We build driverless vehicles for bottling plants. Our customers' lines send out full pallets of bottle cases and need empty pallets back. Forklifts do this today, in aisles that people also use. We need a conveyor vehicle for two full pallets and two empty ones. At one stop it takes on the full ones and hands over the empty ones, at stations on either side. The loads are tall and loosely stacked, and must stay upright.

Floors are wet, with gratings and some broken glass. The hall is at 5 to 40 °C. Fitters must reach every drive, and a forklift must be able to lift the empty vehicle. Charging contacts lie in the floor at the stations, at a place still to be agreed.

We have a general fabrication, machining and electrical shop, and the usual suppliers of castings, mouldings, gears, coatings, heat treatment and standard drives.

| Need | Target or limit |
|---|---|
| Volume | 20 a year |
| Carried at once | two full pallets of 1,200 kg, two empty of 25 kg |
| Pallet | EN 13698-1, 800 x 1,200 x 144 mm, moving lengthwise |
| Load height with pallet | up to 2.0 m |
| Station rollers, above floor | 780 mm full, 470 mm empty |
| Station lanes | 1,140 mm apart |
| Length, width, height | up to 3,900, 1,600, 3,700 mm |
| Empty mass | up to 2,800 kg |
| Speed, laden | at least 1.0 m/s |
| Floor | slopes of 2%, steps of 5 mm |
| Stop from full speed, laden | within 1.5 m |
| Exchange of all pallets, once docked | within 15 s |
| Supply | 48 V battery, up to 5 kW continuous |
| Driving between charges | at least 4 h |
| Safety | ISO 3691-4 |

# The design

## Four pallets in 3.9 m

I measure x rearward from the middle between the lanes, y sideways and z from the floor.

| Choice | Taken | Rejected, and why |
|---|---|---|
| Pallet places | two lanes across the vehicle, two fixed levels | Four lanes on one level add 2 x 1,140 mm and make it over 5.7 m long. One lifting deck holds only two pallets. |
| Wheels | one steered drive wheel in front, two fixed wheels behind | Two drive wheels amidships take the conveyor drives' room, and their castors need springs on uneven floors. |
| Roller drive | one chain over all rollers of a deck | Roller-to-roller loops need eight chains on the upper deck alone, and double sprockets. |

The battery and cabinet stand in front and the conveyor electrics behind. Three panels, 1,150 mm apart, flank the lanes.

## What the wheels carry

I budget 2,150 kg empty, with the centre of mass near x = -613, midway between the fork pockets. The payload is 2,450 kg at x = 0. The drive wheel is at x = -1,500 and the rear wheels are at 980.

- Drive wheel: 21.1 kN x 0.64 + 24.0 kN x 0.395 = 23 kN. I size for 24 kN, and for 27 kN when braking.
- Rear wheels: (45.1 - 23) / 2 = 11 kN each. They are rated 2,400 kg.

## Loading from the side could tip it

Three wheels make a narrow triangle. When both full pallets first rest on the end rollers, at y = 508, they lie on average 160 mm outside it: 23.5 kN x 0.16 m = 3.8 kN m. The empty vehicle resists with 21.1 kN x 0.206 m = 4.3 kN m. That margin is too thin to rely on, so an acetal pad stands 15 mm above the floor at each front corner, at y = ±585. With one rear wheel on a 5 mm step, the opposite pad sinks by about 3 mm and still clears another such step.

## Driving, stopping and steering

**Traction.** Rolling resistance at 2% and a 2% slope take 0.04 x 45.1 kN = 1,800 N. A 10.2 N m motor through a 40:1 wheel gearbox gives about 365 N m, or 2,430 N at the 150 mm radius. At 3,000 rpm the wheel turns at 75 rpm, which is 1.18 m/s. The gearbox's own bearings carry the wheel and are rated 40 kN.

**Brake.** 16 N m x 40 / 0.15 m = 4,270 N, or 0.93 m/s² laden. Down a 2% slope it stops in 0.95 m, plus 0.35 m for a reaction time of 0.3 s.

**Steering.** Turning the standing wheel takes about µFw/4 = 0.8 x 24,000 x 0.14 / 4 = 670 N m. A 150 N m gearmotor and a 20:112 gear pair give 800 N m after losses. The slewing ring is rated 173 kN static. Its seat and the gearmotor's bore are cut in one set-up, in a 20 mm bed that is bolted on and never welded, so the gear centres stay true.

## Moving and holding pallets

At a resistance of 5%, a full pallet needs 590 N. The upper gearmotor's 56 N m becomes 44 N m at the 80 mm rollers, or 1,100 N. The lower one gives 300 N for a 25 kg pallet.

The upper rollers drop into slotted racks, so one lifts out once the guards, strip, chain and bars are off, and for an end roller the filler plate beside it too. The lower ones are bolted through their rails. A polyethylene strip keeps each chain on its sprockets, and a sliding idler takes up wear.

A stop blade at each end of each deck rises 51 mm, to 39 mm above the rollers. Two cranks on a self-locking worm gearmotor lift it. The blade leans on four rests, so a pallet's push doesn't reach the worm.

## Keeping tall loads upright

With only one full pallet on board, the vehicle brakes harder: 4,270 N / 3,350 kg = 1.27 m/s². If that pallet's whole braking force, 1,530 N, came on one panel, each post would take 765 N about 0.72 m above its foot screws. An 80 x 40 x 3 tube then sees about 44 MPa at the screw holes. Two top rails tie the panels together. A load that holds together tips only above 9.81 x 0.4 / 1.0 = 3.9 m/s²; how far loose cases slide has to be tested.

A distance sensor on each of two masts looks across the lanes' mouths, and an echo from a load that is too high halts the conveyors. The lower of the two is 2,205 mm above the upper rollers. A light grid on one mast begins at 1,911 mm, so it sees the top of a 2.0 m load; its signal must not halt anything.

## Pieces for 20 vehicles a year

This volume doesn't pay for press tools or moulds. Most pieces are laser-cut plate, with holes and bends that need no tooling of their own.

| Pieces | Material | Process |
|---|---|---|
| Chassis plates, 3 to 12 mm; fork tubes | S355 | laser or saw, some tapped or bent, welded, powder coated |
| Wheel carrier | S355 | laser, welded, stress relieved, then bored and drilled |
| Steering bed | S355, 20 mm | laser, milled, zinc plated |
| Conveyor rails, guards, pedestals, cabinet | S235 | laser, brake, powder coated |
| Posts, top rails, masts | S235 tube | sawn, drilled |
| Covers | DC01, 2 mm | laser, brake or rolls |
| Shims, ducts, filler plates | galvanised steel | laser, some bent |
| Motor housing; brake cover | aluminium 6061; 1050 | turned; spun |
| Hub, end shield, steering gear | C45 | turned, gear hobbed and hardened |
| Rotor shaft, wheel pins, pinion | 42CrMo4 | turned, fits ground |
| Cable tray | PA12 | sintered |
| Chain strips, battery guides | HDPE | sawn, drilled |

I buy the rollers, chains, gearmotors, traction motor kit, brake, wheel gearbox, tyres, slewing ring, battery, scanners and controls.

## Cables through a turning wheel

Five cables cross above the tyre in the nylon tray, pass a clamp and rise through the slewing ring's open centre. They twist by 100° over about 600 mm, which is 167° a metre against a rating of 180°. At the stop posts, at 107°, it is 178°, so the free length must be measured before release. The 48 V leads to the rear lie in one duct, the signal leads and the stops' 24 V leads in the other. Every supply lead thinner than the 35 mm² battery leads lies behind a smaller fuse. A sprung collector under the floor, 280 mm to one side, charges the battery at the stations; the place of the floor contacts is still to be agreed.

## Assembly and service

1. Weld and coat the chassis; fit rear wheels, scanners and ducts.
2. Build the drive unit on a bench and bolt it up under the deck.
3. Lower the bottom conveyors onto ledges and the top ones onto the lower rails' horns. Each has a nominal 3 mm gap to each wall, filled by shims.
4. Fit the cabinet, arch and battery, then pedestals with their panels, top rails, masts and covers.

The conveyor gearmotors are reached through the floor with the vehicle raised, the front lane's two partly at an angle, past a fork tube. It must then rest on stands, not on a forklift's forks. Four stands of 2 t go with each vehicle, and four pads, welded under the floor against the side walls at x = -1,144 and 1,192, give their places. The centre of mass lies 531 mm behind the front pair, which carries 24.0 kN x 1.805 / 2.336 = 18.5 kN at 2,450 kg. The walls' edges reach 3 mm lower than the pads, so a stand's head can't slip outward. The battery is drawn out sideways. The stop motors are reached through the floor too, and the drive wheel behind the front covers. How the steering gearmotor comes out under the fitted cabinet has yet to be worked out.

## Check against the brief

| Target | Verdict |
|---|---|
| Volume | met: no piece needs a dedicated mould or press tool |
| Payload | to be tested; the standing wheel loads are within the ratings |
| Pallet and lanes | met: 941 mm clear above, 890 mm below; lane centres 1,143 and 1,140 mm apart |
| Load height | met: 2,205 mm to the lower distance sensor |
| Roller heights | met: 780 and 470 mm |
| Length | met: about 3,500 mm over door knobs and nose buttons |
| Width | 1,324 mm over the skins, 1,398 mm over the height sensors; to be checked once the flank scanners have their place |
| Height | met: 3,290 mm |
| Empty mass | 2,150 kg budgeted, nearer 2,450 kg summed; to be weighed |
| Speed | met: 1.18 m/s |
| Slope and steps | slope met: 1,800 N needed, 2,430 N available; steps missed from rest: on a 5 mm step, at 2,450 kg empty, the laden drive wheel needs about 24.9 kN x 0.038 m = 950 N m, against a peak of 900, and the rear pair 23.2 kN x 0.038 / 0.145 = 6,100 N, against 6,000. When a wheel stalls there, the drive program must back off 0.5 m and take the step at 0.3 m/s, which it reaches within 221 J / 510 N = 0.43 m even up a 2% slope. At that speed 4,900 kg bring 221 J and the lift takes 24.9 kN x 0.005 m = 125 J; to be tested |
| Stopping | 1.3 m calculated, 1.4 m at 2,450 kg empty; to be tested, also on a wet floor, where the drive wheel needs a grip of 4,270 N / 23 kN = 0.19. If it slips, the rear wheels need brakes too |
| Exchange | 6.6 s of travel and 2 s for the stops; to be tested with docking signals |
| Supply | met: up a 2% slope, 1,800 N x 1.18 m/s = 2.1 kW, or about 2.8 kW from the battery; 25 A for steering and 4 A for controls add 1.4 kW |
| Driving time | 60% of 14.4 kWh at 1.6 kW gives about 5 h; to be tested |
| Floor and climate | not shown: splash protection, tyres on gratings and glass, and the cabinet's heat at 40 °C have to be worked out |
| Forklift | two pockets of 170 x 90 mm, 916 mm apart, with the centre of mass midway; lift to be tested |
| ISO 3691-4 | missed as long as nothing watches the flanks; after that to be tested |

Trade-offs that I accept, except for the flanks and the tyre's load:

- **Mass.** A piece-by-piece sum comes nearer 2,450 kg. The drive tyre would then carry about 24.9 kN against 25.0 kN rated when driven, and braking exceeds that briefly, with about 28 kN. This stays open: the tyre's maker must allow it, or a stronger tyre goes in.
- **Flanks.** The four safety scanners don't see the sides. The wheel is therefore held to 0.3 m/s in turns and at stations, and the horn sounds. A flank can still crush someone, so each side needs a safety scanner of its own that halts the wheel; its place within the 1,600 mm width and the gap to the stations have to be worked out.
- **Height sensors.** They stand 37 mm outside the skins, about 3 m up, so stations must be clear there, which the customers have yet to confirm.
- **Static charge.** It drains only through the antistatic rear treads. Plain polyurethane spares won't do.

The model that follows still lacks the flank scanners. No vehicle leaves us before they are there.

design.py (build123d, millimetres) builds the pieces and their assembly, and ends with product, the parts list, where each made piece names the folder of its shop programs. Its other words: bodies: what moves as one, the first standing still; joins: how the copies of a body hold; joints: a tree, each at 0 in the pose drawn; loops: pins that close a linkage; couples: gears, screws, belts and cables; rolls: how it runs on the floor; cables: drawn only; order: each copy with the way it comes from, and how far; show: about six seconds of the product at work; along: threaded on before the wire is fixed; carries: the load of its use; yearly: how many are made in a year; spec: the ratings, loads, sizes and flows of such a product; drives: what moves each axis; tools: tool points with their payload. Part 1 of 6:

FILE: design.py
"""Two-lane, two-level pallet conveyor AGV. The cabinet end (-x) is the front."""
import math

from build123d import *


X, Y, Z = Vector(1, 0, 0), Vector(0, 1, 0), Vector(0, 0, 1)
SIDES = (-1, 1)
PITCH = {3: 0.5, 4: 0.7, 5: 0.8, 6: 1, 8: 1.25, 10: 1.5, 12: 1.75, 18: 1, 22: 1.5, 25: 1.5}  # M18 and up are fine threads
CLEAR = {3: 3.2, 4: 4.5, 5: 5.5, 6: 6.6, 8: 9, 10: 11, 12: 13.5}
CLINCH_HOLE = 8.7  # for an M6 self-clinching nut
WELD_NUT_HOLE, WELD_NUT_PILOT = 12.5, (12.4, 1.15)  # DIN 929 M10: the hole takes the nut's pilot
SKIN, SHEET, PLATE, HEAVY, THICK = 2, 3, 6, 8, 12  # covers; cabinet; walls and rails; bulkheads; wheel seats

# ---- Body
LANE = 1150  # from panel to panel
HALF = 660  # outer face of a side wall
INNER = HALF - PLATE
NOSE, BULK, TAIL = -1820, 1192, 1638  # front face; outer face of each bulkhead; rear face
SKIRT, SILL, KNEE, POST_TOP = 45, 770, 870, 1010
POST_BASE, MID_BASE, MID_POST = 1050, 100, 58  # x where the foot of the wall's end posts begins; half widths of its middle post, at the foot and above
WINDOW_X, WINDOW_Z = (85, 1055), (460, 635)
POCKETS, POCKET_Z, POCKET = (-1071, -155), 184, (180, 100, 5)  # fork pockets
LINK_X, LINK_Z, LINK_OVAL = 570, 170, (80, 32)  # optical link to the station
LINK_HOLES = [(0, 35), (-20, -85), (20, -85)]
DECK_BOLTS, DECK_BOLT_DROP = (135, 425, 720, 1010), 50
LEG_BOLTS, MID_BOLTS, REAR_LEG_BOLTS = [(1108, 740), (1165, 740)], [(-60, 740), (60, 740)], [(1132, 830), (1168, 830)]
JUNCTION, JUNCTION_HOLES = (1114, 518), 22
GREASE_HOLE = (1150, 196)
FLOOR_Z, FLOOR_T = 60, 3
STAND_PAD, STAND_X = (80, 60), (-1144, 1192)  # the raised vehicle rests on four stands here; the walls' lower edges keep their heads in
FLOOR_TOP, BEAM_TOP = FLOOR_Z + FLOOR_T, POCKET_Z + POCKET[1] / 2
BULK_TOP, CROSS_X = 850, 772
DUCT, DUCT_Y, DUCT_LAP, DUCT_REST = (90, 40), 50, 45, (40, 160)
DUCT_RUNS = [((-LANE, POCKETS[1] - 1), (POCKETS[0] - DUCT_LAP, POCKETS[0] + DUCT_LAP, POCKETS[1] - DUCT_LAP)),  # ends, screws
             ((POCKETS[1] + 1, LANE), (POCKETS[1] + DUCT_LAP, CROSS_X - DUCT_REST[0] / 2))]
COLLECTOR_X, COLLECTOR_Y, COLLECTOR_HOLES = -650, 280, 110  # between the tracks of the wheels
CAB_WAY, WAY_R = (-1720, -1565, 215), 20  # cable window in the cabinet's floor: x, x, half width; corners of all such windows
TRUNK_FRONT, TRUNK_REAR = (20, 570, 260, 60), (0, 268, 220, 70)  # cable windows in the bulkheads: y, z, width, height

# ---- Rear housing
HOOD_X, HOOD_Z, HOOD_SLOPE, HOOD_LIP = 1285, 948, 30, 695
HOOD_END = HOOD_Z - (TAIL - HOOD_X) * math.tan(math.radians(HOOD_SLOPE))
LEDGE_X, LEDGE_HOLES, LIP_HOLES = 1240, (-500, 0, 500), [(-300, 715), (300, 715)]
REAR_SLOT = (1537, 130, 175)  # scanner slot: its end, bottom and top
REAR_COVER_X = (1198, 1487)  # the cover's slanted edge, at the skirt and at the hood
REAR_COVER_HOLES, GRIPS, GRIP_HOLES = [(1452, 478), (1452, 133), (1390, 478)], [(1495, 423), (1495, 92)], 20
DOOR_BOLTS, DOOR_KNOBS = [(-450, 667), (0, 667), (450, 667)], [(-400, 593), (400, 593)]
HOOD_BUTTON_X, HOOD_STOP_Y, HOOD_LAMP_Y = 1575, 510, -590
PANEL_HOLE = 22.3  # IEC 60947-5-1 hole for 22 mm buttons
REAR_SCANNER_X, SCANNER_HOLES, TAIL_POST = 1575, 35, 100  # a post parts the slot between the two scanners
COVER_PIN, COVER_PIN_HOLE, COVER_PINS = (6, 20), 8, (-250, 250)  # each heavy cover stays on its pins when its screws are out

# ---- Front end
FRAME_T, FRAME_TOP, BAY_X, BAY_Z = 10, 758, -1510, 662
FRAME_IN, FRAME_X = HALF - FRAME_T, NOSE + SKIN + HEAVY
NOSE_BOTTOM, NOSE_KNEE, NOSE_SLOPE, NOSE_RUN = 50, 665, 34, 109
WING = [(-1580, NOSE_BOTTOM), (-1580, 178), (-1651, 178), (-1800, 607)]
FRONT_SLOT, SLOT_Y = (-1735, 145, 185), 380
WING_SCREW, COVER_SCREW, HATCH_SCREW = (-1626, 79), (-1233, 611), (-1626, 419)
HATCH, HATCH_SIZE = (-1651, 455), (138, 114)
SERVICE_Z, SERVICE_WINDOW, SERVICE_PITCH = 486, (98, 40), 50  # pendant socket and brake release behind each hatch
NOSE_HOLES = [(y, z) for y in (-500, 500) for z in (350, 600)]
NOSE_BUTTON_RUN, NOSE_STOP_Y, KEY_Y, RESET_Y = 58, 500, 100, 170
SHELF_Y, SHELF_Z, FRONT_SCANNER_X, PAD_X, PAD_GAP = 585, 67, -1755, -1655, 15
RIB_Y, SCANNER_WAY_X = 300, -1660
BUMPER_Z, BUMPER_W = SHELF_Z - THICK, 45  # the nose plate backs the skin down to this bar, and shields the drive unit
SKID, SKID_X = (270, 1260, 25), -1335
BATTERY, BATTERY_X = (220, 1120, 715), -1313.5
SKID_Z = BAY_Z + THICK
BATTERY_Z = SKID_Z + SKID[2]
KEEPER_X, KEEPER_Y, KEEPER_HOLES = -1255, 605, 28
GUIDE_Z, GUIDE_HOLES = (950, 815), (-550, 0, 550)

# ---- Cabinet and arch
CAB_REAR, CAB_TOP = -1435, 1717
SEAM = [(-1622, CAB_TOP), (-1627, 946), (-1752, 871)]  # where the hood meets the cabinet's side
CROWN_START, CROWN_LEAN, CROWN_LEG, CROWN_R = (-1754, 875), (2.5, 9.5), 421, 6000  # the hood's rolled face
CROWN_HOLES, CROWN_EDGE, DISPLAY_LEAN, DISPLAY_HOLES = (-500, 0, 500), 22, 7.5, 100
CROWN_GRIP_LEAN, CROWN_GRIP_Y = 6, 350
CAB_BOLTS = [(x, y) for x in (-1720, -1600) for y in (-450, 450)]
ROOF_X, BEACON_Y, HORN_Y, AERIAL_Y, ROOF_WAY, ROOF_HOLE = -1540, 460, 360, 260, (-1480, 530), 20
VENT_CAP, VENT_AT = (120, 80, 14), (-1510, -600)  # a low vent cap on the roof
VENT_WAY, VENT_HOLES = (76, 50), 50  # its window in the roof, and its screws
PLUG, PLUG_HOLES = (-350, 1520), 60
STAND_OFF, BACKPLATE_T = 10, 6
FRONT_PLATE, REAR_PLATE = (560, 930, 1590), (560, 310, 690)  # backplates: half width, bottom, top
FRONT_PLATE_HOLES = [(y, z) for y in (-535, 535) for z in (985, 1565)]
REAR_PLATE_HOLES = [(y, z) for y in (-535, 535) for z in (335, 545)]
ARCH_Y, ARCH_Z, ARCH_BAR = 560, 1617, (-1515, 2218)
ARCH_RIM = [(-1410, ARCH_Z), (-1200, ARCH_Z), (-1200, 1865, 60), (-1448, 2238, 20), (-1608, 2242, 32), (-1405, 1810, 300)]
ARCH_EYE = [(-1475, 2190, 14), (-1352, 1785, 30), (-1255, 1835, 40)]
ARCH_BOLTS, TIE_Z, NAV_HOLES = [(y, 1660) for y in (-450, -150, 150, 450)], 1690, 45
TIE_HOLES, TIE_GAP = [(-23, 0), (23, 0), (-42, -25), (-42, 25)], 3  # from the post's middle; washers fill the gap
NAV_Z, NAV_MAST = 3075, (60, 3)  # the navigation scanner looks over the top rails

# ---- Pedestals, panels and masts
PED_W, PED_T, PED_BOTTOM, LEG_BOTTOM = 84, 4, 852, 715
END_T = 10  # end plates and legs, which take M10 threads
FIT = 3  # decks and pedestals go between the walls with this gap a side; shims, picked to suit, fill it
SPAN = INNER - FIT - END_T  # half length of rails and pedestals
LEDGE, HORN = (50, 25), 30  # lower decks and pedestals land on ledges, upper decks on the lower rails' horns
PANEL_Y, PANEL_TOP, POST = 515, 3160, (80, 40, 3)
POST_Y, RUNGS = PANEL_Y - POST[1] / 2, (POST_TOP + 20, 2085, PANEL_TOP - 20)
INFILL, INFILL_Z = (1000, 2095, 1.5), 1040
TOP_RAIL, HEAD_WAY = (2 * LANE + POST[0], 40, 30, 2), 18
POST_HOLES, FOOT_HOLE_Z, HEAD_HOLE_Z = 23, 50, 25
SPIGOT, FOOT_L, HEAD_L, FOOT_BOLTS, FOOT_SLOT = (70, 30), 150, 60, 20, 6  # the slots take up a welded panel's width
SPIGOT_Y = PANEL_Y - POST[2] - SPIGOT[1] / 2
BEAM_Z, BEAMS = 892, ((-540, 380), (-480, 480))  # reflectors of the light beams over the upper decks: front lane, rear lane
GAP_BEAMS, GAP_BEAM_Z = (-612, 612), 872  # between a centred pallet's ends and the stop blades
# A Euro pallet (EN 13698-1) is open along its side from 22 to 122 above the rollers; its top boards, from 122 to 144, run its whole length.
BEAM_DIP, BEAM_AIM, REFLECTOR_T = 4, 10, 8  # degrees; the spot lies so far under the reflector's screw
CELL, CELL_THREAD = (12, 45, 12), 16
WEB_SLOT_Z, WEB_SLOT_W, WEB_SLOTS, WEB_SEAMS = 876, 8, ((-585, 345), (-585, 420)), (485, 562)  # in the front and the middle pedestal
MAST_D, MAST_WALL, MAST_Y, MAST_OFF = 45, 2, 602, 18
MAST_TOPS, SENSOR_Z, CURTAIN_Z, CURTAIN_L = (3100, 3265), (2985, 3150), 2675, 360
MAST_FOOT, MAST_BOLTS, BACKING_W = 96, [(24, -26), (24, 26), (-24, 38)], 66  # bolts and backing plates
MAST_Z = POST_TOP + HEAVY
STATION_Y, STATION_HOLES = 605, 24

# ---- Conveyors, for the rear lane; the front lane is the same, turned half round
RAIL_X = 85  # lane face of the inner rails
CHAIN, CHAIN_ROLLER, CHAIN_IN, CHAIN_OUT, CHAIN_H, TOOTH_W = 15.875, 10.16, 9.65, 16.6, 14.7, 9  # ISO 606 10B-1
AXLE_D, SPROCKET_IN, TUBE_IN, TUBE_END = 20, 18, 37.5, 6.5
AXLE_GAP = 2  # an axle is so much shorter than its place between the rails; on the lower decks a washer fills it
DRIVE_TEETH, DRIVE_BORE, DRIVE_L = 19, 20, 30
IDLER_TEETH, IDLER_BORE, IDLER_W = 15, 12, 12
SLIDE, SLIDE_PITCH, TAKE_UP = (96, 34, 15), 30, 30  # the idler's travel takes up 1.5 pitches or more; then a cranked link shortens the chain by one
STOP_Y, STOP_DROP, STOP_BAR, CRANK_R, CRANK_T = 565, 68, 20, 36, 10  # each stop's crankshaft
THROW = CRANK_R * math.sqrt(0.5)  # the cranks swing from 45 degrees down to 45 up, and lift the blade by twice this
BLADE_X, BLADE_W, BLADE_H, BLADE_SINK, BLADE_PLAY, EAR_H = (DECK_BOLTS[1] + DECK_BOLTS[2]) / 2, 880, 130, 2, 1, 33
GUIDE_PIN, OVERRUN = (8, 8, 13, 3.1, 9), 1.5  # DIN 923 M6: shoulder, its length, head, its height, thread length; spare slot at each end
STOP_MOTOR_HOLES, STOP_SHAFT, STOP_PIN_X = [(22, -14), (22, 14), (48, 0)], 12, 14
STOP_PIN = (4, 0.8, 0.5)  # ISO 8752: diameter, wall, slot as fitted
RAIL_DROP, END_PLATE_H, REST = 110, 80, (30, 10)  # heights
RESTS = (BLADE_X - 410, *DECK_BOLTS[1:3], BLADE_X + 410)  # the blade leans on these; the middle two guide it
BLADE_Y = SPAN - REST[1] - BLADE_PLAY  # the blade's outer face; it rises 24 clear of a centred pallet's end
SHIELD_Y, LOW_SHIELD_X, LOW_SHIELD_HOLES, HIGH_SHIELD_Z = 546, 40, [(y, 432) for y in (-429, 0, 429)], 602  # chain shields
STRIP, STRIP_HOLES = (1000, 30, 20), [190 * k for k in range(-2, 3)]
GUARD_TOP, GUARD_HOLES, UPPER_GUARD_X, FLANGE_HOLE, FLANGE = 832, (-450, -100, 250, 580), (101, 1042), 19, 40
BAR_WAY = 17  # guards stay this far from a stop bar's axis
LOW_GUARD_Z, LOW_GUARD_W, LOW_GUARD_HOLES, LOW_GUARD_HOLE_Z = 510, (40, 20), (-340, 0, 340), 533  # inner and outer guard centre the lane on its optical link
LOW_GUARD_FLANGE, LOW_GUARD_SKIRT = 370, SHIELD_Y  # half lengths
LOW_BEAM_Z, LOW_BEAMS = 580, (-490, 490)


class Deck:
    """One level: its sill, rollers and chain drive."""

    def __init__(self, sill, top, d, count, links, teeth, length, rail_top, drive, idler, gearbox, chain_outside):
        self.sill, self.d, self.teeth, self.length, self.rail_top, self.drive, self.gearbox = sill, d, teeth, length, rail_top, drive, gearbox
        self.z, self.idler = top - d / 2, idler
        self.ys = [(k - (count - 1) / 2) * links * CHAIN for k in range(count)]
        self.outer = RAIL_X + length
        self.chain_x = self.outer - SPROCKET_IN if chain_outside else RAIL_X + SPROCKET_IN
        self.stop_z, self.bottom = sill - STOP_DROP, sill - RAIL_DROP
        self.strip_z = round(self.z + CHAIN / 2 / math.sin(math.pi / teeth) + CHAIN_H / 2 + 1 + STRIP[2] / 2)


# gearbox: side, depth, worm offset, motor diameter, motor length, half the bolt square, motor axis behind the flange
# drive, idler (on a new chain) and gearbox
UPPER = Deck(SILL, 780, 80, 9, 8, 15, 1000, GUARD_TOP - SHEET, (405, 310), (392, 564), (110, 95, 45, 90, 200, 38, 47.5), True)
LOWER = Deck(WINDOW_Z[0], 470, 50, 8, 9, 13, 950, 615, (460, 298), (360, 296), (80, 90, 30, 63, 140, 28, 55), False)
LOBE_Z, INNER_LOBE, OUTER_LOBE = 245, (320, 540), (330, 480)  # the lower rails reach down to carry the gearmotors
SPACER_D, KEEP_GAP, KEEP_ANGLES = 14, 2, (-40, -140)  # two of the lower shield's spacers keep the chain on the drive sprocket
SHIELD_GAP, IDLER_WAY, IDLER_COVER, IDLER_COVER_HOLES = 4, 30, (76, 136), 28  # from the shield's returns to the rail; the way to the idler's bolts
RACK, RACK_PLAY, AXLE_FLATS = (1060, 22, 10), 0.4, 14  # the upper rollers drop into racks: length, depth under the axles, thickness
RACK_BAR, RACK_TOP = (20, 6), UPPER.z + AXLE_D / 2 + RACK_PLAY  # a bar over each rack keeps them in
RACK_BAR_HOLES = [((UPPER.ys[k] + UPPER.ys[k + 1]) / 2, RACK_TOP + RACK_BAR[0] / 2) for k in (0, 2, 5, 7)]
FILLER_L, FILLER_Z, FILLER_GAP, FILLER_FLANGE = 934, SILL - BLADE_SINK, 3, (840, 50)  # fills each upper mouth from the end roller to the blade
FILLER_LUG, FILLER_HOLES = (20, 70), [(s * BLADE_W / 2, y) for s in SIDES for y in (582, 606)]

# ---- Wheels and steering
WHEEL_D, WHEEL_W, WHEEL_Z = 300, 100, 150
TYRE_W = 140  # the drive wheel carries 24 kN laden, 27 kN when braking
STEER_X, WHEELBASE, TRACK = -1500, 2480, 1150
REAR_X = STEER_X + WHEELBASE
REAR_PIN, REAR_BEARING, REAR_GAP, END_FLOAT = 40, (40, 90, 23), 17, 0.5  # float: on each side, between the welded plates
SEAT_Y = TRACK / 2 - WHEEL_W / 2 - REAR_GAP - THICK  # inner face of a wheel plate
PIN_OUT, PIN_SLOT, LOCK_HOLES = 16, 6, (30, 38)
MODULE, GEAR_TEETH, PINION_TEETH, BACKLASH = 3, 112, 20, 0.15
# Turning the laden wheel at rest takes 500 to 700 N m, at a friction of 0.6 to 0.8; the gearmotor gives 800 here, and twice that at its peak.
PINION_R, PINION_AT, PINION_W = MODULE * (GEAR_TEETH + PINION_TEETH) / 2, 220, 40
PINION_BORE, PINION_KEY, PINION_WASHER = 25, (8, 15.8), (10.5, 40, 2)  # DIN 6885 keyway for a 25 mm shaft: width, top
STEER_FLANGE, STEER_HEAD, STEER_SERVO, STEER_ENCODER = (115, 12), (110, 110), (80, 265), (70, 290)  # the gearmotor: width and top of each part
CARRIER_Z, CARRIER_T, CARRIER_R, CARRIER_NOSE, WAY_D = 346, 19, 172, (205, 40), 140
CARRIER_PLATE = 20  # faced to its thickness after welding
RISER_D, RISER_R, RISER_ANGLES = 50, 155, (12, 90, 168)  # the welded carrier is machined on posts, and hangs between them
GEAR_Z, GEAR_W, GEAR_LAND, GEAR_SPIGOT = CARRIER_Z + CARRIER_T, 26, (206, 5), 4
GEAR_SINK = (18, 11, 0.5)  # counterbore for an M10 cap screw: diameter, depth, corner
RING, RING_SPLIT, RING_PCD, RING_BOLTS = (160, 295, 35), 227.5, (184, 270), 12  # a stock bolted crossed roller bearing: its inner ring is tapped M10
RING_ROLLER, RING_CHAMFER, RING_SINK = 14, 1.75, (17.5, 10.8)  # its outer ring lies with the counterbores down
RING_Z = GEAR_Z + GEAR_W + GEAR_LAND[1]
RING_TOP = RING_Z + RING[2]
RING_SEAT, BED_WAY = (RING[1] + 0.05, 4, 0.5), RING_SPLIT + RING_ROLLER + 0.5  # diameter, depth, lead-in: cut with the gearmotor's H7 bore in one set-up
BED, BED_X, BED_Z, BED_EDGE = (410, 450, 20), -30, RING_TOP - RING_SEAT[1], 22  # the steering's bed is never welded, so it stays flat
DECK_Z, DECK_T = BED_Z + BED[2], THICK  # the bed is bolted up against the deck
DECK_TOP = DECK_Z + DECK_T
STOP_R, STOP_AT, LIMIT_AT, STOP_POST = 195, 119, 108, (40, 80)  # the carrier's nose trips a switch at 102 degrees, and meets a post at 107
DOWEL = (60, -115)  # well away from the carrier's welds
NECK_D, NECK_L, STEER_FLANGE_PCD, STEER_RANGE = 80, 37, 130, 100

# ---- Traction drive: places along the wheel's axis, from the middle of the tyre
TYRE_BORE, HUB_BORE, HUB_WEB, HUB_PILOT, HUB_PCD, HUB_LIP = 230, 200, -52, 80, 120, (236, 3)
CHEEK_Y, CHEEK_T, CHEEK_R, CHEEK_PILOT, CASE_PCD = 88, 25, 125, 100, 210
TRAY_W, TRAY_Z, TRAY_T, TRAY_R, TRAY_PLAY = 129, (308, 334), 4, 10, 0.5  # the cables cross the tread in a tray, which also lines the cheek's notch
TRAY_HOLES, TRAY_FLANGE = (40, 290), (104, 6, 278)  # x and z of its screws; width, thickness and lower edge of its flange
CLAMP, CLAMP_HOLES, CLAMP_WAY = (100, 64, 17), 40, 60  # a clamp on the carrier's top grips them, over a hole of this size
CORE_D, CORES, LEADS = 12, [(x, 0) for x in (-16, 0, 16)], [(5, (-8, 16)), (3, (8, 16))]  # in the clamp: the motor's cores; the leads of encoder and brake
MOTOR_Y, MOTOR_D, MOTOR_END, TIE_PCD, SHIELD_T = CHEEK_Y + CHEEK_T, 184, 205, 167, 15
STATOR, STATOR_Y, ROTOR_BORE = (150, 106, 42), 138, 60
GLAND_Y, GLAND_ANGLES = 188, (-22, 0, 22)  # one gland for each phase
MOTOR_BEARING, BEARING_Y, SHOULDER_BORE = (25, 52, 15), (118, 193), 44
BRAKE_Y, BRAKE = MOTOR_END + SHIELD_T, (128, 48.4, 112)
ENCODER_Y, ENCODER_L, ENCODER_HOLES = BRAKE_Y + BRAKE[1], 18, 32
COVER_D, COVER_L, COVER_T, COVER_WAY = 137, 72, 1.5, 55
SHAFT_ENDS, KEYS = (68, 285), ((71, 25, 19), (223, 14, 20))  # keys, DIN 6885 6 x 6: start, length, shaft diameter

# ---- Electrics: width, height, depth, and places (y, z) on a backplate
FRONT_UNITS = {"Traction controller": ((200, 160, 70), [(30, 1060)]), "Steering drive": ((60, 150, 100), [(-220, 1060)]),
               "Converter": ((110, 170, 60), [(330, 1060)]), "Safety controller": ((160, 100, 110), [(-400, 1290)]),
               "Contactor": ((70, 100, 70), [(60, 1290), (180, 1290), (420, 1290)]), "Main fuse": ((70, 110, 45), [(-230, 1490)]),
               "Navigation computer": ((200, 130, 65), [(100, 1490)]), "Radio": ((70, 110, 40), [(260, 1490)]),
               "Front terminals": ((240, 50, 45), [(-410, 1060)]), "Safety relay": ((45, 100, 110), [(-285, 1290)]),
               "Control fuse": ((50, 80, 40), [(-130, 1490)]), "Battery guard": ((60, 110, 50), [(-55, 1490)]), "Battery monitor": ((110, 50, 55), [(-490, 1440)]),
               "Precharge fuse": ((50, 80, 40), [(300, 1290)]), "Precharge relay": ((45, 80, 60), [(-15, 1290)]), "Precharge resistor": ((45, 80, 26), [(-75, 1290)])}
REAR_UNITS = {"Conveyor drive": ((60, 150, 100), [(-440, 570), (-320, 570), (320, 570), (440, 570)]), "Rear terminals": ((240, 50, 45), [(0, 400)]),
              "Stop converter": ((110, 170, 60), [(-200, 417)])}
LUG = 9  # a unit's screws lie this far above and below it
DECK_BOARD, DECK_BOARDS, OUTPUT_BOARD, OUTPUT_BOARDS = (230, 110), [(-130, 590), (130, 590)], (100, 70), [(-170, 1290)]
BOARD_T, BOARD_EDGE, BOARD_POST, BOARD_SPAN = 1.6, 5, 10, 150
DECK_SOCKETS = [(-88, -42), *[(-42 + 42 * k, -41) for k in range(4)], *[(-90 + 20 * k, 40) for k in range(10)]]  # supply and CAN, 4 stops, 2 links
OUTPUT_SOCKETS = [(-24, -22), (24, -22), (-24, 22), (24, 22)]  # supply, computer, beacon, horn


def sin(degrees):
    return math.sin(math.radians(degrees))


def cos(degrees):
    return math.cos(math.radians(degrees))


def polar(r, degrees):
    return r * cos(degrees), r * sin(degrees)


def circle_of(pcd, count, start=0):
    return [polar(pcd / 2, start + 360 * k / count) for k in range(count)]


def on(point, way=Z, across=None):
    """A place whose z axis points along way."""
    return Location(Plane(origin=tuple(point), x_dir=across, z_dir=way))


def outline(corners):
    """A face through corners (u, v) or (u, v, radius)."""
    spots, edges, ends = [Vector(*c[:2]) for c in corners], [], []
    for k, (corner, p) in enumerate(zip(corners, spots)):
        if len(corner) < 3 or not corner[2]:
            ends.append((p, None, p))
            continue
        a, b = (spots[k - 1] - p).normalized(), (spots[(k + 1) % len(spots)] - p).normalized()
        half = a.get_angle(b) / 2
        reach = corner[2] * cos(half) / sin(half)
        ends.append((p + a * reach, p + (a + b).normalized() * corner[2] * (1 / sin(half) - 1), p + b * reach))
    for (start, middle, end), following in zip(ends, ends[1:] + ends[:1]):
        if middle is not None:
            edges.append(Edge.make_three_point_arc(start, middle, end))
        if (following[0] - end).length > 1e-6:
            edges.append(Edge.make_line(end, following[0]))
    return Face(Wire(edges))


def folded(line, t, r):
    """The section of a bent sheet that lies to the left of line, with inside radius r."""
    spots, near, far = [Vector(*p) for p in line], [], []
    ways = [(b - a).normalized() for a, b in zip(spots, spots[1:])]
    for p, a, b in zip(spots, ways[:1] + ways, ways + ways[-1:]):
        q, turn = p + Z.cross(a + b) * (t / (1 + a.dot(b))), a.cross(b).Z
        radii = (0, 0) if abs(turn) < 1e-9 else (r + t, r) if turn > 0 else (r, r + t)
        near.append((p.X, p.Y, radii[0]))
        far.append((q.X, q.Y, radii[1]))
    return outline(near + far[::-1])


def holes(d, points):
    """Round holes in the open sketch."""
    with Locations(*[tuple(p) for p in points]):
        Circle(d / 2, mode=Mode.SUBTRACT)


def window(u0, u1, v0, v1, r):
    """A window with round corners in the open sketch."""
    with Locations(((u0 + u1) / 2, (v0 + v1) / 2)):
        RectangleRounded(abs(u1 - u0), abs(v1 - v0), r, mode=Mode.SUBTRACT)


def block(x0, x1, y0, y1, z0, z1, mode=Mode.ADD):
    with Locations(((x0 + x1) / 2, (y0 + y1) / 2, (z0 + z1) / 2)):
        Box(abs(x1 - x0), abs(y1 - y0), abs(z1 - z0), mode=mode)


def boss(d, points, way, length, mode=Mode.ADD):
    """Cylinders that start at points and run along way."""
    with Locations(*[on(p, way) for p in points]):
        Cylinder(d / 2, length, align=(Align.CENTER, Align.CENTER, Align.MIN), mode=mode)


def drill(d, points, way, depth):
    boss(d, points, way, depth, Mode.SUBTRACT)


def tap_drill(d):
    """Core diameter of a thread, and how much deeper than the thread a blind hole is drilled."""
    return round(d - PITCH[d] + 0.01, 1), 3 * PITCH[d]


def blind_tap(d, points, way, depth):
    drill(d, points, way, depth)
    drill(tap_drill(d)[0], points, way, depth + tap_drill(d)[1])


def turned(profile):
    """A solid of revolution about z, from its half section (r, z)."""
    with BuildPart() as piece:
        with BuildSketch(Plane.XZ):
            add(outline(profile))
        revolve(axis=Axis.Z)
    return piece.part


def ring(bore, d, z0, z1, c=0.5):
    """The half section of a ring with broken edges."""
    a, b = bore / 2, d / 2
    return [(a + c, z0), (b - c, z0), (b, z0 + c), (b, z1 - c), (b - c, z1), (a + c, z1), (a, z1 - c), (a, z0 + c)]


def tube(w, h, wall):
    """The section of a rectangular hollow bar."""
    with BuildSketch() as section:
        RectangleRounded(w, h, wall + 2)
        RectangleRounded(w - 2 * wall, h - 2 * wall, 2, mode=Mode.SUBTRACT)
    return section.sketch


def gear_outline(teeth, root_r):
    """Involute teeth of 20 degrees, with a tooth on +x."""
    pitch = MODULE * teeth / 2
    base, tip, root = pitch * cos(20), pitch + MODULE, pitch - 1.25 * MODULE
    involute = lambda r: math.degrees(math.sqrt(max(r * r / base / base - 1, 0)) - math.acos(min(base / r, 1)))
    half = lambda r: math.degrees((math.pi * MODULE / 2 - BACKLASH) / 2 / pitch) + involute(pitch) - involute(r)
    low, edges = max(base, root), []
    for k in range(teeth):
        at = lambda r, side, step=0: Vector(*polar(r, 360 * (k + step) / teeth + side * half(r)))
        for side in SIDES:
            edges.append(Edge.make_three_point_arc(at(low, side), at(pitch, side), at(tip, side)))
            if low > root:
                edges.append(Edge.make_line(at(root, side), at(low, side)))
        edges.append(Edge.make_three_point_arc(at(tip, -1), at(tip, 0), at(tip, 1)))
        edges.append(Edge.make_three_point_arc(at(root, 1), at(root, 0, 0.5), at(root, -1, 1)))
    face = Face(Wire(edges))
    return face.fillet_2d(root_r, [v for v in face.vertices() if Vector(v).length < root + 0.01])


def pitch_radius(teeth):
    return CHAIN / 2 / sin(180 / teeth)


def sprocket_outline(teeth):
    """Teeth for the chain, with a gap on +x."""
    r, seat, edges = pitch_radius(teeth), CHAIN_ROLLER / 2 + 0.1, []
    for k in range(teeth):
        at = lambda u, v, step=0: Vector(u, v).rotate(Axis.Z, 360 * (k + step) / teeth)
        flank, tip = (r - seat * cos(58), seat * sin(58)), (r + 2.2, 7.4)
        edges.append(Edge.make_three_point_arc(at(flank[0], -flank[1]), at(r - seat, 0), at(*flank)))
        edges += [Edge.make_line(at(*flank), at(*tip)), Edge.make_line(at(*tip), at(tip[0], -tip[1], 1)),
                  Edge.make_line(at(tip[0], -tip[1], 1), at(flank[0], -flank[1], 1))]
    return Face(Wire(edges))


def chain_run(deck):
    """The chain's loop in (y, z), anticlockwise over both end rollers, the drive sprocket and the idler: (centre, radius, teeth, from, to).
    The idler lies outside the loop, so its radius and teeth count negative. It wraps the chain 139 degrees round the drive sprocket;
    the lower one also carries the long span high over the ducts."""
    below = [(Vector(*deck.drive), DRIVE_TEETH), (Vector(*deck.idler), -IDLER_TEETH)]
    wheels = [(Vector(deck.ys[-1], deck.z), deck.teeth), (Vector(deck.ys[0], deck.z), deck.teeth), *(below if deck is UPPER else below[::-1])]
    leaves = []
    for (a, m), (b, n) in zip(wheels, wheels[1:] + wheels[:1]):
        d = b - a
        leaves.append(math.degrees(math.atan2(d.Y, d.X) - math.acos((pitch_radius(m) - pitch_radius(n)) / d.length)))
    return [(c, pitch_radius(n), n, leaves[k - 1], leaves[k - 1] + (leaves[k] - leaves[k - 1]) % math.copysign(360, n)) for k, (c, n) in enumerate(wheels)]


def chain_pins(deck):
    run, legs = chain_run(deck), []
    for (c, r, _, _, leave), (c2, r2, n, start, end) in zip(run, run[1:] + run[:1]):
        a, b = c + Vector(*polar(r, leave)), c2 + Vector(*polar(r2, start))
        legs.append(((b - a).length / CHAIN, lambda f, a=a, b=b: a + (b - a) * f))
        legs.append(((end - start) * n / 360, lambda f, c=c2, r=r2, s=start, e=end: c + Vector(*polar(r, s + (e - s) * f))))
    total, pins = sum(length for length, _ in legs), []
    for k in range(round(total)):
        s = k * total / round(total)
        for length, place in legs:
            if 0 <= s < length:
                pins.append(place(s / length))
            s -= length
    return pins


def meshed(deck, centre):
    """The turn that lays a gap of the sprocket at centre on the chain's nearest pin."""
    seated = min((p - Vector(*centre) for p in chain_pins(deck)), key=lambda v: round(v.length, 3))
    return Rot(0, 0, math.degrees(math.atan2(seated.Y, seated.X)))


def hood_place(x, y):
    """A place on top of the rear hood's slope."""
    way = Vector(sin(HOOD_SLOPE), 0, cos(HOOD_SLOPE))
    return on(Vector(x, y, HOOD_Z - (x - HOOD_X) * sin(HOOD_SLOPE) / cos(HOOD_SLOPE)) + way * SKIN, way, Y)


def nose_place(y):
    """A place on the nose's slope."""
    return on((NOSE + NOSE_BUTTON_RUN * sin(NOSE_SLOPE), y, NOSE_KNEE + NOSE_BUTTON_RUN * cos(NOSE_SLOPE)), (-cos(NOSE_SLOPE), 0, sin(NOSE_SLOPE)), Y)


CROWN = [CROWN_START]
for lean in CROWN_LEAN:
    CROWN.append((CROWN[-1][0] + CROWN_LEG * sin(lean), CROWN[-1][1] + CROWN_LEG * cos(lean)))


def crown_x(end, z):
    """The inside of the cabinet hood's lower (0) or upper (1) flat at height z."""
    return CROWN[1][0] + (SKIN + (z - CROWN[1][1]) * sin(CROWN_LEAN[end])) / cos(CROWN_LEAN[end])


def crown_screw(end, y):
    lean, run = CROWN_LEAN[end], (CROWN_LEG - CROWN_EDGE) * SIDES[end]
    return on((CROWN[1][0] + run * sin(lean), y, CROWN[1][1] + run * cos(lean)), (-cos(lean), 0, sin(lean)))


def crown_place(y, lean=DISPLAY_LEAN):
    """A place on the cabinet hood's curve, where it leans so far."""
    low, turn = CROWN_LEAN[0], (CROWN_LEAN[1] - CROWN_LEAN[0]) / 2
    centre = Vector(CROWN[1][0], y, CROWN[1][1]) + Vector(cos(low + turn), 0, -sin(low + turn)) * (CROWN_R / cos(turn))
    way = Vector(-cos(lean), 0, sin(lean))
    return on(centre + way * CROWN_R, way, Y)


def pierce(d, places):
    """Holes square to a slanted sheet."""
    with Locations(*places):
        Cylinder(d / 2, 16, mode=Mode.SUBTRACT)


def unit_holes(units):
    return [(y, z + s * (size[1] / 2 + LUG)) for size, places in units.values() for y, z in places for s in SIDES]


def board_holes(size, places=((0, 0),)):
    columns = (-1, 0, 1) if size[0] > BOARD_SPAN else SIDES
    return [(y + s * (size[0] / 2 - BOARD_EDGE), z + t * (size[1] / 2 - BOARD_EDGE)) for y, z in places for s in columns for t in SIDES]


# ======== Chassis

def scanner_notch(edge, slot):
    """Corners of a scanner slot that runs into a plate from its edge, from below upward."""
    return [(edge, slot[1]), (slot[0], slot[1], 19), (slot[0], slot[2], 19), (edge, slot[2])]


def make_side_wall():
    post = [(LANE - PED_W / 2, POST_TOP, 3), (LANE - PED_W / 2, KNEE), (POST_BASE, GUARD_TOP), (POST_BASE, SILL, 3),
            (MID_BASE, SILL, 3), (MID_BASE, GUARD_TOP), (MID_POST, KNEE), (MID_POST, POST_TOP, 3)]
    with BuildPart() as wall:
        with BuildSketch(Plane.XZ):
            add(outline([(-BULK, SKIRT), (TAIL, SKIRT), *scanner_notch(TAIL, REAR_SLOT), (TAIL, HOOD_END, 8), (HOOD_X, HOOD_Z, 30), (BULK, HOOD_Z),
                         (BULK, POST_TOP, 3), *post, *[(-x, *rest) for x, *rest in post[::-1]], (-BULK, POST_TOP, 3)]))
            for s in SIDES:
                window(s * WINDOW_X[0], s * WINDOW_X[1], *WINDOW_Z, 5)
                holes(CLEAR[10], [(s * x, deck.sill - DECK_BOLT_DROP) for x in DECK_BOLTS for deck in (UPPER, LOWER)] + [(s * x, z) for x, z in LEG_BOLTS])
                holes(CLEAR[6], [(s * LINK_X + u, LINK_Z + v) for u, v in LINK_HOLES] + [(JUNCTION[0] + s * JUNCTION_HOLES, JUNCTION[1])])
                with Locations((s * LINK_X, LINK_Z)):
                    SlotOverall(*LINK_OVAL, mode=Mode.SUBTRACT)
            with Locations(*[(x, POCKET_Z) for x in POCKETS]):
                RectangleRounded(POCKET[0] - 2 * POCKET[2], POCKET[1] - 2 * POCKET[2], 4, mode=Mode.SUBTRACT)
            holes(CLEAR[10], MID_BOLTS + REAR_LEG_BOLTS)
            holes(17, [GREASE_HOLE])
            holes(6, REAR_COVER_HOLES)
            window(1470, 1610, 215, 660, 20)  # service opening behind the rear cover
            window(1478, 1512, 60, 124, 10)  # room for the lower grip's screws
        extrude(amount=PLATE)
    return wall.part


def make_floor():
    with BuildPart() as floor:
        with BuildSketch():
            add(outline([(HEAVY - BULK, -INNER), (TAIL - PLATE, -INNER), (TAIL - PLATE, INNER), (HEAVY - BULK, INNER)]))
            for s in SIDES:
                window(REAR_X - 160, REAR_X + 160, s * (SEAT_Y + THICK), s * (INNER - THICK), 10)  # the wheel drops out through here
                window(REAR_X - 80, REAR_X + 160, s * 100, s * 470, 30)  # its pin, and the upper deck's gearmotor, are reached through here
                window(-45, 640, s * 110, s * 540, 40)  # the lower gearmotors, stop motors and inner roller bolts through here
                holes(CLINCH_HOLE, [(COLLECTOR_X + s * COLLECTOR_HOLES, COLLECTOR_Y)])
                holes(CLEAR[6], [(REAR_SCANNER_X, s * SHELF_Y + t * SCANNER_HOLES) for t in SIDES])
            window(-960, -270, -540, -110, 40)  # and the front lane's gearmotors and chains through here
            holes(70, [(COLLECTOR_X, COLLECTOR_Y)])
        extrude(amount=FLOOR_T)
    return floor.part


def trunk_window(y, z, w, h):
    window(y - w / 2, y + w / 2, z - h / 2, z + h / 2, WAY_R)


def make_front_bulkhead():
    with BuildPart() as bulkhead:
        with BuildSketch(Plane.YZ):
            add(outline([(-INNER, SKIRT), (INNER, SKIRT), (INNER, BULK_TOP), (-INNER, BULK_TOP)]))
            trunk_window(*TRUNK_FRONT)
            holes(6, [(y, GUIDE_Z[1]) for y in GUIDE_HOLES])
        extrude(amount=HEAVY)
    return bulkhead.part


def make_rear_bulkhead():
    with BuildPart() as bulkhead:
        with BuildSketch(Plane.YZ):
            add(outline([(-INNER, FLOOR_TOP), (INNER, FLOOR_TOP), (INNER, BULK_TOP), (-INNER, BULK_TOP)]))
            trunk_window(*TRUNK_REAR)
            holes(6, REAR_PLATE_HOLES)
        extrude(amount=HEAVY)
    return bulkhead.part


FORK_HOLES = [(x, s * DUCT_Y) for x in (-DUCT_LAP, DUCT_LAP) for s in SIDES]


def make_fork_tube():
    with BuildPart() as pocket:
        with BuildSketch(Plane.XZ):
            add(tube(*POCKET))
        extrude(amount=INNER, both=True)
        drill(4, [(x, y, POCKET[1] / 2) for x, y in FORK_HOLES], -Z, POCKET[2])
    return pocket.part


def make_cross_member():
    with BuildPart() as member:
        with BuildSketch(Plane.YZ):
            add(outline([(-INNER, FLOOR_TOP), (INNER, FLOOR_TOP), (INNER, BEAM_TOP), (-INNER, BEAM_TOP)]))
            holes(70, [(y, WHEEL_Z) for y in (-300, 0, 300)])
        extrude(amount=HEAVY)
    return member.part


def make_wheel_plate():
    with BuildPart() as plate:
        with BuildSketch(Plane.XZ):
            add(outline([(CROSS_X + HEAVY, FLOOR_TOP), (BULK - HEAVY, FLOOR_TOP), (BULK - HEAVY, BEAM_TOP), (CROSS_X + HEAVY, BEAM_TOP)]))
            holes(REAR_PIN + 0.3, [(REAR_X, WHEEL_Z)])
            holes(8, [(REAR_X + s * LOCK_HOLES[0], WHEEL_Z + LOCK_HOLES[1]) for s in SIDES])
        extrude(amount=THICK)
    return plate.part


def make_wheel_pad():
    with BuildPart() as pad:
        with BuildSketch(Plane.XZ):
            RectangleRounded(160, 120, 20)
            holes(REAR_PIN + 0.3, [(0, 0)])
        extrude(amount=THICK)
    return pad.part


def make_deck_ledge():
    with BuildPart() as ledge:
        with BuildSketch(Plane.XZ):
            Rectangle(*LEDGE, align=(Align.CENTER, Align.MAX))
        extrude(amount=END_T)
    return ledge.part


def make_stand_pad():
    with BuildPart() as pad:
        with BuildSketch():
            Rectangle(*STAND_PAD)
        extrude(amount=THICK)
    return pad.part


DOOR_PINS = [(y, DOOR_BOLTS[0][1]) for y in COVER_PINS]
NOSE_PINS = [(math.copysign(COVER_PINS[1], y), z) for y, z in NOSE_HOLES]


def make_end_frame():
    with BuildPart() as frame:
        with BuildSketch(Plane.YZ):
            add(outline([(-INNER, REAR_SLOT[2]), (INNER, REAR_SLOT[2]), (INNER, HOOD_END - 6), (-INNER, HOOD_END - 6)]))
            window(-600, 600, 210, 565, 25)
            holes(WELD_NUT_HOLE, DOOR_BOLTS + DOOR_KNOBS)
            holes(6, LIP_HOLES)
            holes(COVER_PIN_HOLE, DOOR_PINS)
        extrude(amount=PLATE)
    return frame.part


def make_tail_bumper():
    with BuildPart() as bumper:
        with BuildSketch(Plane.YZ):
            Rectangle(2 * INNER, REAR_SLOT[1] - SKIRT, align=(Align.CENTER, Align.MIN))
            Rectangle(TAIL_POST, REAR_SLOT[2] - SKIRT, align=(Align.CENTER, Align.MIN))
        extrude(amount=PLATE)
    return bumper.part


def make_hood_ledge():
    with BuildPart() as ledge:
        with BuildSketch():
            Rectangle(40, 2 * INNER)
            holes(6, [(0, y) for y in LEDGE_HOLES])
            holes(COVER_PIN_HOLE, [(0, y) for y in COVER_PINS])
        extrude(amount=HEAVY)
    return ledge.part


SERVICE_HOLES = [(HATCH[0] + s * SERVICE_PITCH / 2, SERVICE_Z) for s in SIDES]


def service_window():
    """The opening behind a hatch, in the open sketch."""
    with Locations((HATCH[0], SERVICE_Z)):
        RectangleRounded(*SERVICE_WINDOW, 12, mode=Mode.SUBTRACT)


def make_service_plate():
    with BuildPart() as plate:
        with BuildSketch(Plane.XZ):
            with Locations((HATCH[0], SERVICE_Z)):
                RectangleRounded(SERVICE_WINDOW[0] + 24, SERVICE_WINDOW[1] + 12, 4)
            holes(PANEL_HOLE, SERVICE_HOLES)
        extrude(amount=SHEET)
    return plate.part


def make_front_frame():
    with BuildPart() as frame:
        with BuildSketch(Plane.XZ):
            add(outline([(-BULK, FLOOR_Z), (-BULK, BAY_Z), (BAY_X, BAY_Z), (BAY_X, FRAME_TOP), (-1752, FRAME_TOP), (FRAME_X, 672),
                         *scanner_notch(FRAME_X, FRONT_SLOT)[::-1], (FRAME_X, FLOOR_Z)]))
            window(-1560, -1270, 120, 370, 40)  # the drive wheel is reached through here
            service_window()
            holes(8, [WING_SCREW, COVER_SCREW, HATCH_SCREW])
        extrude(amount=FRAME_T)
    return frame.part


PINION = polar(PINION_R, PINION_AT)
STEER_BOLTS = [(PINION[0] + u, PINION[1] + v) for u, v in circle_of(STEER_FLANGE_PCD, 4, PINION_AT + 45)]


BED_BOLTS = [(x, s * (BED[1] / 2 - BED_EDGE)) for x in (BED_X - BED[0] / 2 + BED_EDGE, 0, BED_X + BED[0] / 2 - BED_EDGE) for s in SIDES]
DECK_WAY = [(150, -130, 100), (150, 130, 100), (-100, 218, 25), (-240, -118, 12), (-162, -214, 12), (-60, -205, 20)]  # clears all that stands on the bed
STOP_POSTS, LIMIT_SWITCHES = ([polar(STOP_R, s * angle) for s in SIDES] for angle in (STOP_AT, LIMIT_AT))


def make_drive_deck():
    with BuildPart() as deck:
        with BuildSketch():
            add(outline([(x - STEER_X, y) for x, y in ((FRAME_X, -FRAME_IN), (-BULK, -FRAME_IN), (-BULK, FRAME_IN), (FRAME_X, FRAME_IN))]))
            add(outline(DECK_WAY), mode=Mode.SUBTRACT)
            holes(CLEAR[12], BED_BOLTS)
            for s in SIDES:
                holes(40, [(SCANNER_WAY_X - STEER_X, s * SHELF_Y)])
                window(-70, 250, s * 370, s * 580, 40)
        extrude(amount=DECK_T)
    return deck.part


def make_steering_bed():  # locates the slewing ring and the pinion to each other
    with BuildPart() as bed:
        with BuildSketch():
            with Locations((BED_X, 0)):
                RectangleRounded(*BED[:2], BED_EDGE)
            holes(BED_WAY, [(0, 0)])
            holes(NECK_D, [PINION])
            holes(10, OUTER_RING_BOLTS)
            holes(8, STEER_BOLTS)
            holes(12, BED_BOLTS)
            holes(CLEAR[12], STOP_POSTS)
            holes(18, LIMIT_SWITCHES)
        extrude(amount=BED[2])
        d, depth, lead = RING_SEAT
        add(turned([(0, 0), (d / 2 + lead, 0), (d / 2, lead), (d / 2, depth), (0, depth)]), mode=Mode.SUBTRACT)
    return bed.part


def make_deck_rib():
    with BuildPart() as rib:
        with BuildSketch(Plane.XZ):
            add(outline([(FRAME_X, DECK_TOP), (-BULK, DECK_TOP), (-BULK, BAY_Z), (FRAME_X, BAY_Z)]))
            holes(90, [(x, (DECK_TOP + BAY_Z) / 2) for x in (-1700, -1330)])
        extrude(amount=FRAME_T)
    return rib.part


def make_nose_plate():
    side, bay, sill = HALF - 5, SLOT_Y - 10, SHELF_Z + 10  # a bay on each side for a scanner
    half = [(side, BUMPER_Z), (side, sill), (bay, sill, WAY_R), (bay, 300, WAY_R), (side, 300), (side, 655)]
    with BuildPart() as plate:
        with BuildSketch(Plane.YZ):
            add(outline(half + [(-y, *rest) for y, *rest in half[::-1]]))
            holes(6, NOSE_HOLES)
            holes(COVER_PIN_HOLE, NOSE_PINS)
        extrude(amount=HEAVY)
    return plate.part


def make_nose_bumper():
    with BuildPart() as bumper:
        with BuildSketch():
            Rectangle(BUMPER_W, 2 * FRAME_IN, align=(Align.MIN, Align.CENTER))
        extrude(amount=THICK)
    return bumper.part


KEEPER_BOLTS = [(KEEPER_X + t * KEEPER_HOLES, s * KEEPER_Y) for s in SIDES for t in SIDES]


def make_bay_plate():
    with BuildPart() as plate:
        with BuildSketch():
            add(outline([(BAY_X, -HALF), (-BULK, -HALF), (-BULK, HALF), (BAY_X, HALF),
                         (BAY_X, 180), (-1360, 180, 30), (-1360, -180, 30), (BAY_X, -180)]))  # notch over the slewing ring's bolts
            holes(10, KEEPER_BOLTS)
        extrude(amount=THICK)
    return plate.part


def make_cabinet_seat():
    with BuildPart() as seat:
        with BuildSketch(Plane.XZ):
            add(folded([(BAY_X, BAY_Z), (BAY_X, FRAME_TOP), (-1750, FRAME_TOP)], PLATE, HEAVY))
        extrude(amount=FRAME_IN, both=True)
        with BuildSketch(Plane.XY.offset(FRAME_TOP)):
            add(outline([(-1760, -230), (-1546, -230, 20), (-1546, 230, 20), (-1760, 230)]))  # way for the steering gearmotor and cables
        extrude(amount=-PLATE, mode=Mode.SUBTRACT)
        drill(WELD_NUT_HOLE, [(x, y, FRAME_TOP) for x, y in CAB_BOLTS], -Z, PLATE)
    return seat.part


def make_scanner_shelf():
    half = FRAME_IN - SHELF_Y
    with BuildPart() as shelf:
        with BuildSketch():
            add(outline([(FRAME_X, -half), (PAD_X + 45, -half), (PAD_X + 45, half), (FRAME_X, half)]))
            holes(CLEAR[6], [(FRONT_SCANNER_X, s * SCANNER_HOLES) for s in SIDES])
            holes(10, [(PAD_X, 0)])
        extrude(amount=THICK)
    return shelf.part


PAD_H, PAD_SEAT = SHELF_Z - PAD_GAP, 22
PAD_PROFILE = [(11, 0), (31, 0), (35, 4), (35, PAD_H), (5.5, PAD_H), (5.5, PAD_SEAT), (11, PAD_SEAT)]


def make_tip_pad():
    return turned(PAD_PROFILE)


def duct(ends, screws):
    w, h = DUCT
    with BuildPart() as trough:
        with BuildSketch(Plane.YZ.offset(ends[0])):
            add(folded([(-w / 2, h), (-w / 2, 0), (w / 2, 0), (w / 2, h)], SKIN, SKIN))
        extrude(amount=ends[1] - ends[0])
        drill(CLEAR[4], [(x, 0, 0) for x in screws], Z, SKIN)
    return trough.part


def make_front_duct():
    return duct(*DUCT_RUNS[0])


def make_rear_duct():
    return duct(*DUCT_RUNS[1])


def make_duct_rest():
    with BuildPart() as rest:
        with BuildSketch():
            Rectangle(*DUCT_REST)
            holes(4, [(0, s * DUCT_Y) for s in SIDES])
        extrude(amount=HEAVY)
    return rest.part


# ======== Rear wheels

PIN_L, PIN_R, SLOT_W = INNER - 1 - SEAT_Y + PIN_OUT, 19.99, PLATE + 0.4  # g6 for the bearings' inner rings
PIN_PROFILE = [(0, 0), (19, 0), (PIN_R, 1), (PIN_R, PIN_L - 3), (19, PIN_L), (0, PIN_L)]


def make_wheel_pin():
    with BuildPart() as pin:
        add(turned(PIN_PROFILE))
        block(-REAR_PIN, REAR_PIN, REAR_PIN / 2 - PIN_SLOT, REAR_PIN, PIN_OUT - SLOT_W, PIN_OUT, Mode.SUBTRACT)  # slot for the keeper plate
    return pin.part


WHEEL_SPACER = ring(REAR_PIN + 0.4, 50, 0, REAR_GAP - END_FLOAT)
BEARING_SPACER = ring(REAR_PIN + 0.4, 50, 0, WHEEL_W - 2 * REAR_BEARING[2])


def make_wheel_spacer():
    return turned(WHEEL_SPACER)


def make_bearing_spacer():
    return turned(BEARING_SPACER)

def make_keeper_plate():
    with BuildPart() as keeper:
        with BuildSketch(Plane.XZ):
            with Locations((0, REAR_PIN / 2 - PIN_SLOT + 0.2)):
                RectangleRounded(90, 40, 4, align=(Align.CENTER, Align.MIN))
            holes(CLEAR[8], [(s * LOCK_HOLES[0], LOCK_HOLES[1]) for s in SIDES])
        extrude(amount=PLATE)
    return keeper.part


# ======== Drive unit

CASE_BOLTS, TIE_BOLTS, BRAKE_BOLTS = circle_of(CASE_PCD, 8, 22.5), circle_of(TIE_PCD, 4, 45), circle_of(BRAKE[2], 3, 90)
COVER_BOLTS, GLAND_WAYS = circle_of(TIE_PCD, 3, 90), [Vector(sin(a), -cos(a), 0) for a in GLAND_ANGLES]
GLANDS = [way * MOTOR_D / 2 + Z * GLAND_Y for way in GLAND_WAYS]
INNER_RING_HOLES, HUB_BOLTS = circle_of(RING_PCD[0], RING_BOLTS, 180 / RING_BOLTS), circle_of(HUB_PCD, 8)
INNER_RING_BOLTS = [(x, y) for x, y in INNER_RING_HOLES if abs(y) < CHEEK_Y]  # up through carrier and gear
GEAR_SCREWS = [p for p in INNER_RING_HOLES if p not in INNER_RING_BOLTS]  # over the cheek and opposite it: sunk in the gear
DOWELS, CLAMP_BOLTS = [(s * DOWEL[0], DOWEL[1]) for s in SIDES], [(s * CLAMP_HOLES, 0) for s in SIDES]
RISER_HOLES, TRAY_BOLTS = [polar(RISER_R, s * angle) for s in SIDES for angle in RISER_ANGLES], [(s * TRAY_HOLES[0], TRAY_HOLES[1]) for s in SIDES]


def make_carrier_cheek():
    top = CARRIER_Z - WHEEL_Z
    with BuildPart() as cheek:
        with BuildSketch():
            add(outline([(-CHEEK_R, -top), (CHEEK_R, -top), (CHEEK_R, CHEEK_R, CHEEK_R), (-CHEEK_R, CHEEK_R, CHEEK_R)]))
            half, floor = TRAY_W / 2 + TRAY_PLAY, WHEEL_Z - TRAY_Z[0]
            add(outline([(-half, -top), (half, -top), (half, floor, TRAY_R), (-half, floor, TRAY_R)]), mode=Mode.SUBTRACT)
            holes(6, [(x, WHEEL_Z - z) for x, z in TRAY_BOLTS])
            holes(CHEEK_PILOT, [(0, 0)])  # H7, centres gearbox and motor
            holes(CLEAR[12], CASE_BOLTS)
            holes(8, TIE_BOLTS)
        extrude(amount=CHEEK_T)
    return cheek.part


def make_carrier_top():
    with BuildPart() as top:
        with BuildSketch():
            Circle(CARRIER_R)
            RectangleRounded(*CARRIER_NOSE, 6, align=(Align.MIN, Align.CENTER))  # meets the stop posts, and trips the limit switches
            holes(CLAMP_WAY, [(0, 0)])
            holes(5, CLAMP_BOLTS)
            holes(CLEAR[6], RISER_HOLES)
            holes(CLEAR[10], INNER_RING_BOLTS)
            holes(12, DOWELS)
        extrude(amount=CARRIER_T)
    return top.part


def make_carrier_gusset():
    with BuildPart() as gusset:
        with BuildSketch(Plane.YZ):
            add(outline([(CHEEK_Y, 0), (-80, 0), (-80, -15), (CHEEK_Y - 20, -85), (CHEEK_Y, -85)]))
        extrude(amount=THICK)
    return gusset.part


def make_cable_tray():
    (floor, top), (width, t, edge), half = TRAY_Z, TRAY_FLANGE, TRAY_W / 2
    end = Plane.XZ.offset(-MOTOR_Y - t)
    with BuildPart() as tray:
        with BuildSketch(end):
            add(folded([(-half, top), (-half, floor), (half, floor), (half, top)], TRAY_T, TRAY_R - TRAY_T))
        extrude(amount=t + MOTOR_Y + TYRE_W / 2)
        with BuildSketch(end):
            add(outline([(-width / 2, floor), (-width / 2, edge, 8), (width / 2, edge, 8), (width / 2, floor)]))
            holes(CLEAR[6], TRAY_BOLTS)
        extrude(amount=t)
        mouth = tray.edges().group_by(Axis.Y)[-1].filter_by(lambda e: abs(e.center().X) < half - 3 and floor + 3 < e.center().Z < top)
        fillet(mouth, TRAY_T - 1)  # the cables come in over this edge
    return tray.part


GEAR_TIP, GEAR_TOP = MODULE * (GEAR_TEETH / 2 + 1), GEAR_W + GEAR_LAND[1] + GEAR_SPIGOT
GEAR_PROFILE = [(WAY_D / 2, 0), (GEAR_TIP, 0), (GEAR_TIP, GEAR_W), (GEAR_LAND[0] / 2, GEAR_W), (GEAR_LAND[0] / 2, GEAR_TOP - GEAR_SPIGOT),
                (79.97, GEAR_TOP - GEAR_SPIGOT), (79.97, GEAR_TOP - 1), (79, GEAR_TOP), (WAY_D / 2 + 1, GEAR_TOP), (WAY_D / 2, GEAR_TOP - 1)]


def make_steering_gear():
    with BuildPart() as gear:
        with BuildSketch():
            add(gear_outline(GEAR_TEETH, 1.1))
        extrude(amount=GEAR_TOP)
        add(turned([(r + (r == GEAR_TIP), z) for r, z in GEAR_PROFILE]), mode=Mode.INTERSECT)
        for d in (GEAR_LAND[0], RING[0]):  # the roots of land and spigot
            rims = gear.edges().filter_by(GeomType.CIRCLE).filter_by(lambda edge: abs(2 * edge.radius - d) < 0.1)
            fillet(rims.group_by(Axis.Z)[0], 0.6)
        drill(CLEAR[10], [(x, y, 0) for x, y in INNER_RING_HOLES], Z, GEAR_TOP)
        d, depth, corner = GEAR_SINK
        with Locations(*GEAR_SCREWS):
            add(turned([(0, 0), (d / 2, 0), (d / 2, depth, corner), (0, depth)]), mode=Mode.SUBTRACT)
        drill(12, [(x, y, 0) for x, y in DOWELS], Z, GEAR_W)
    return gear.part
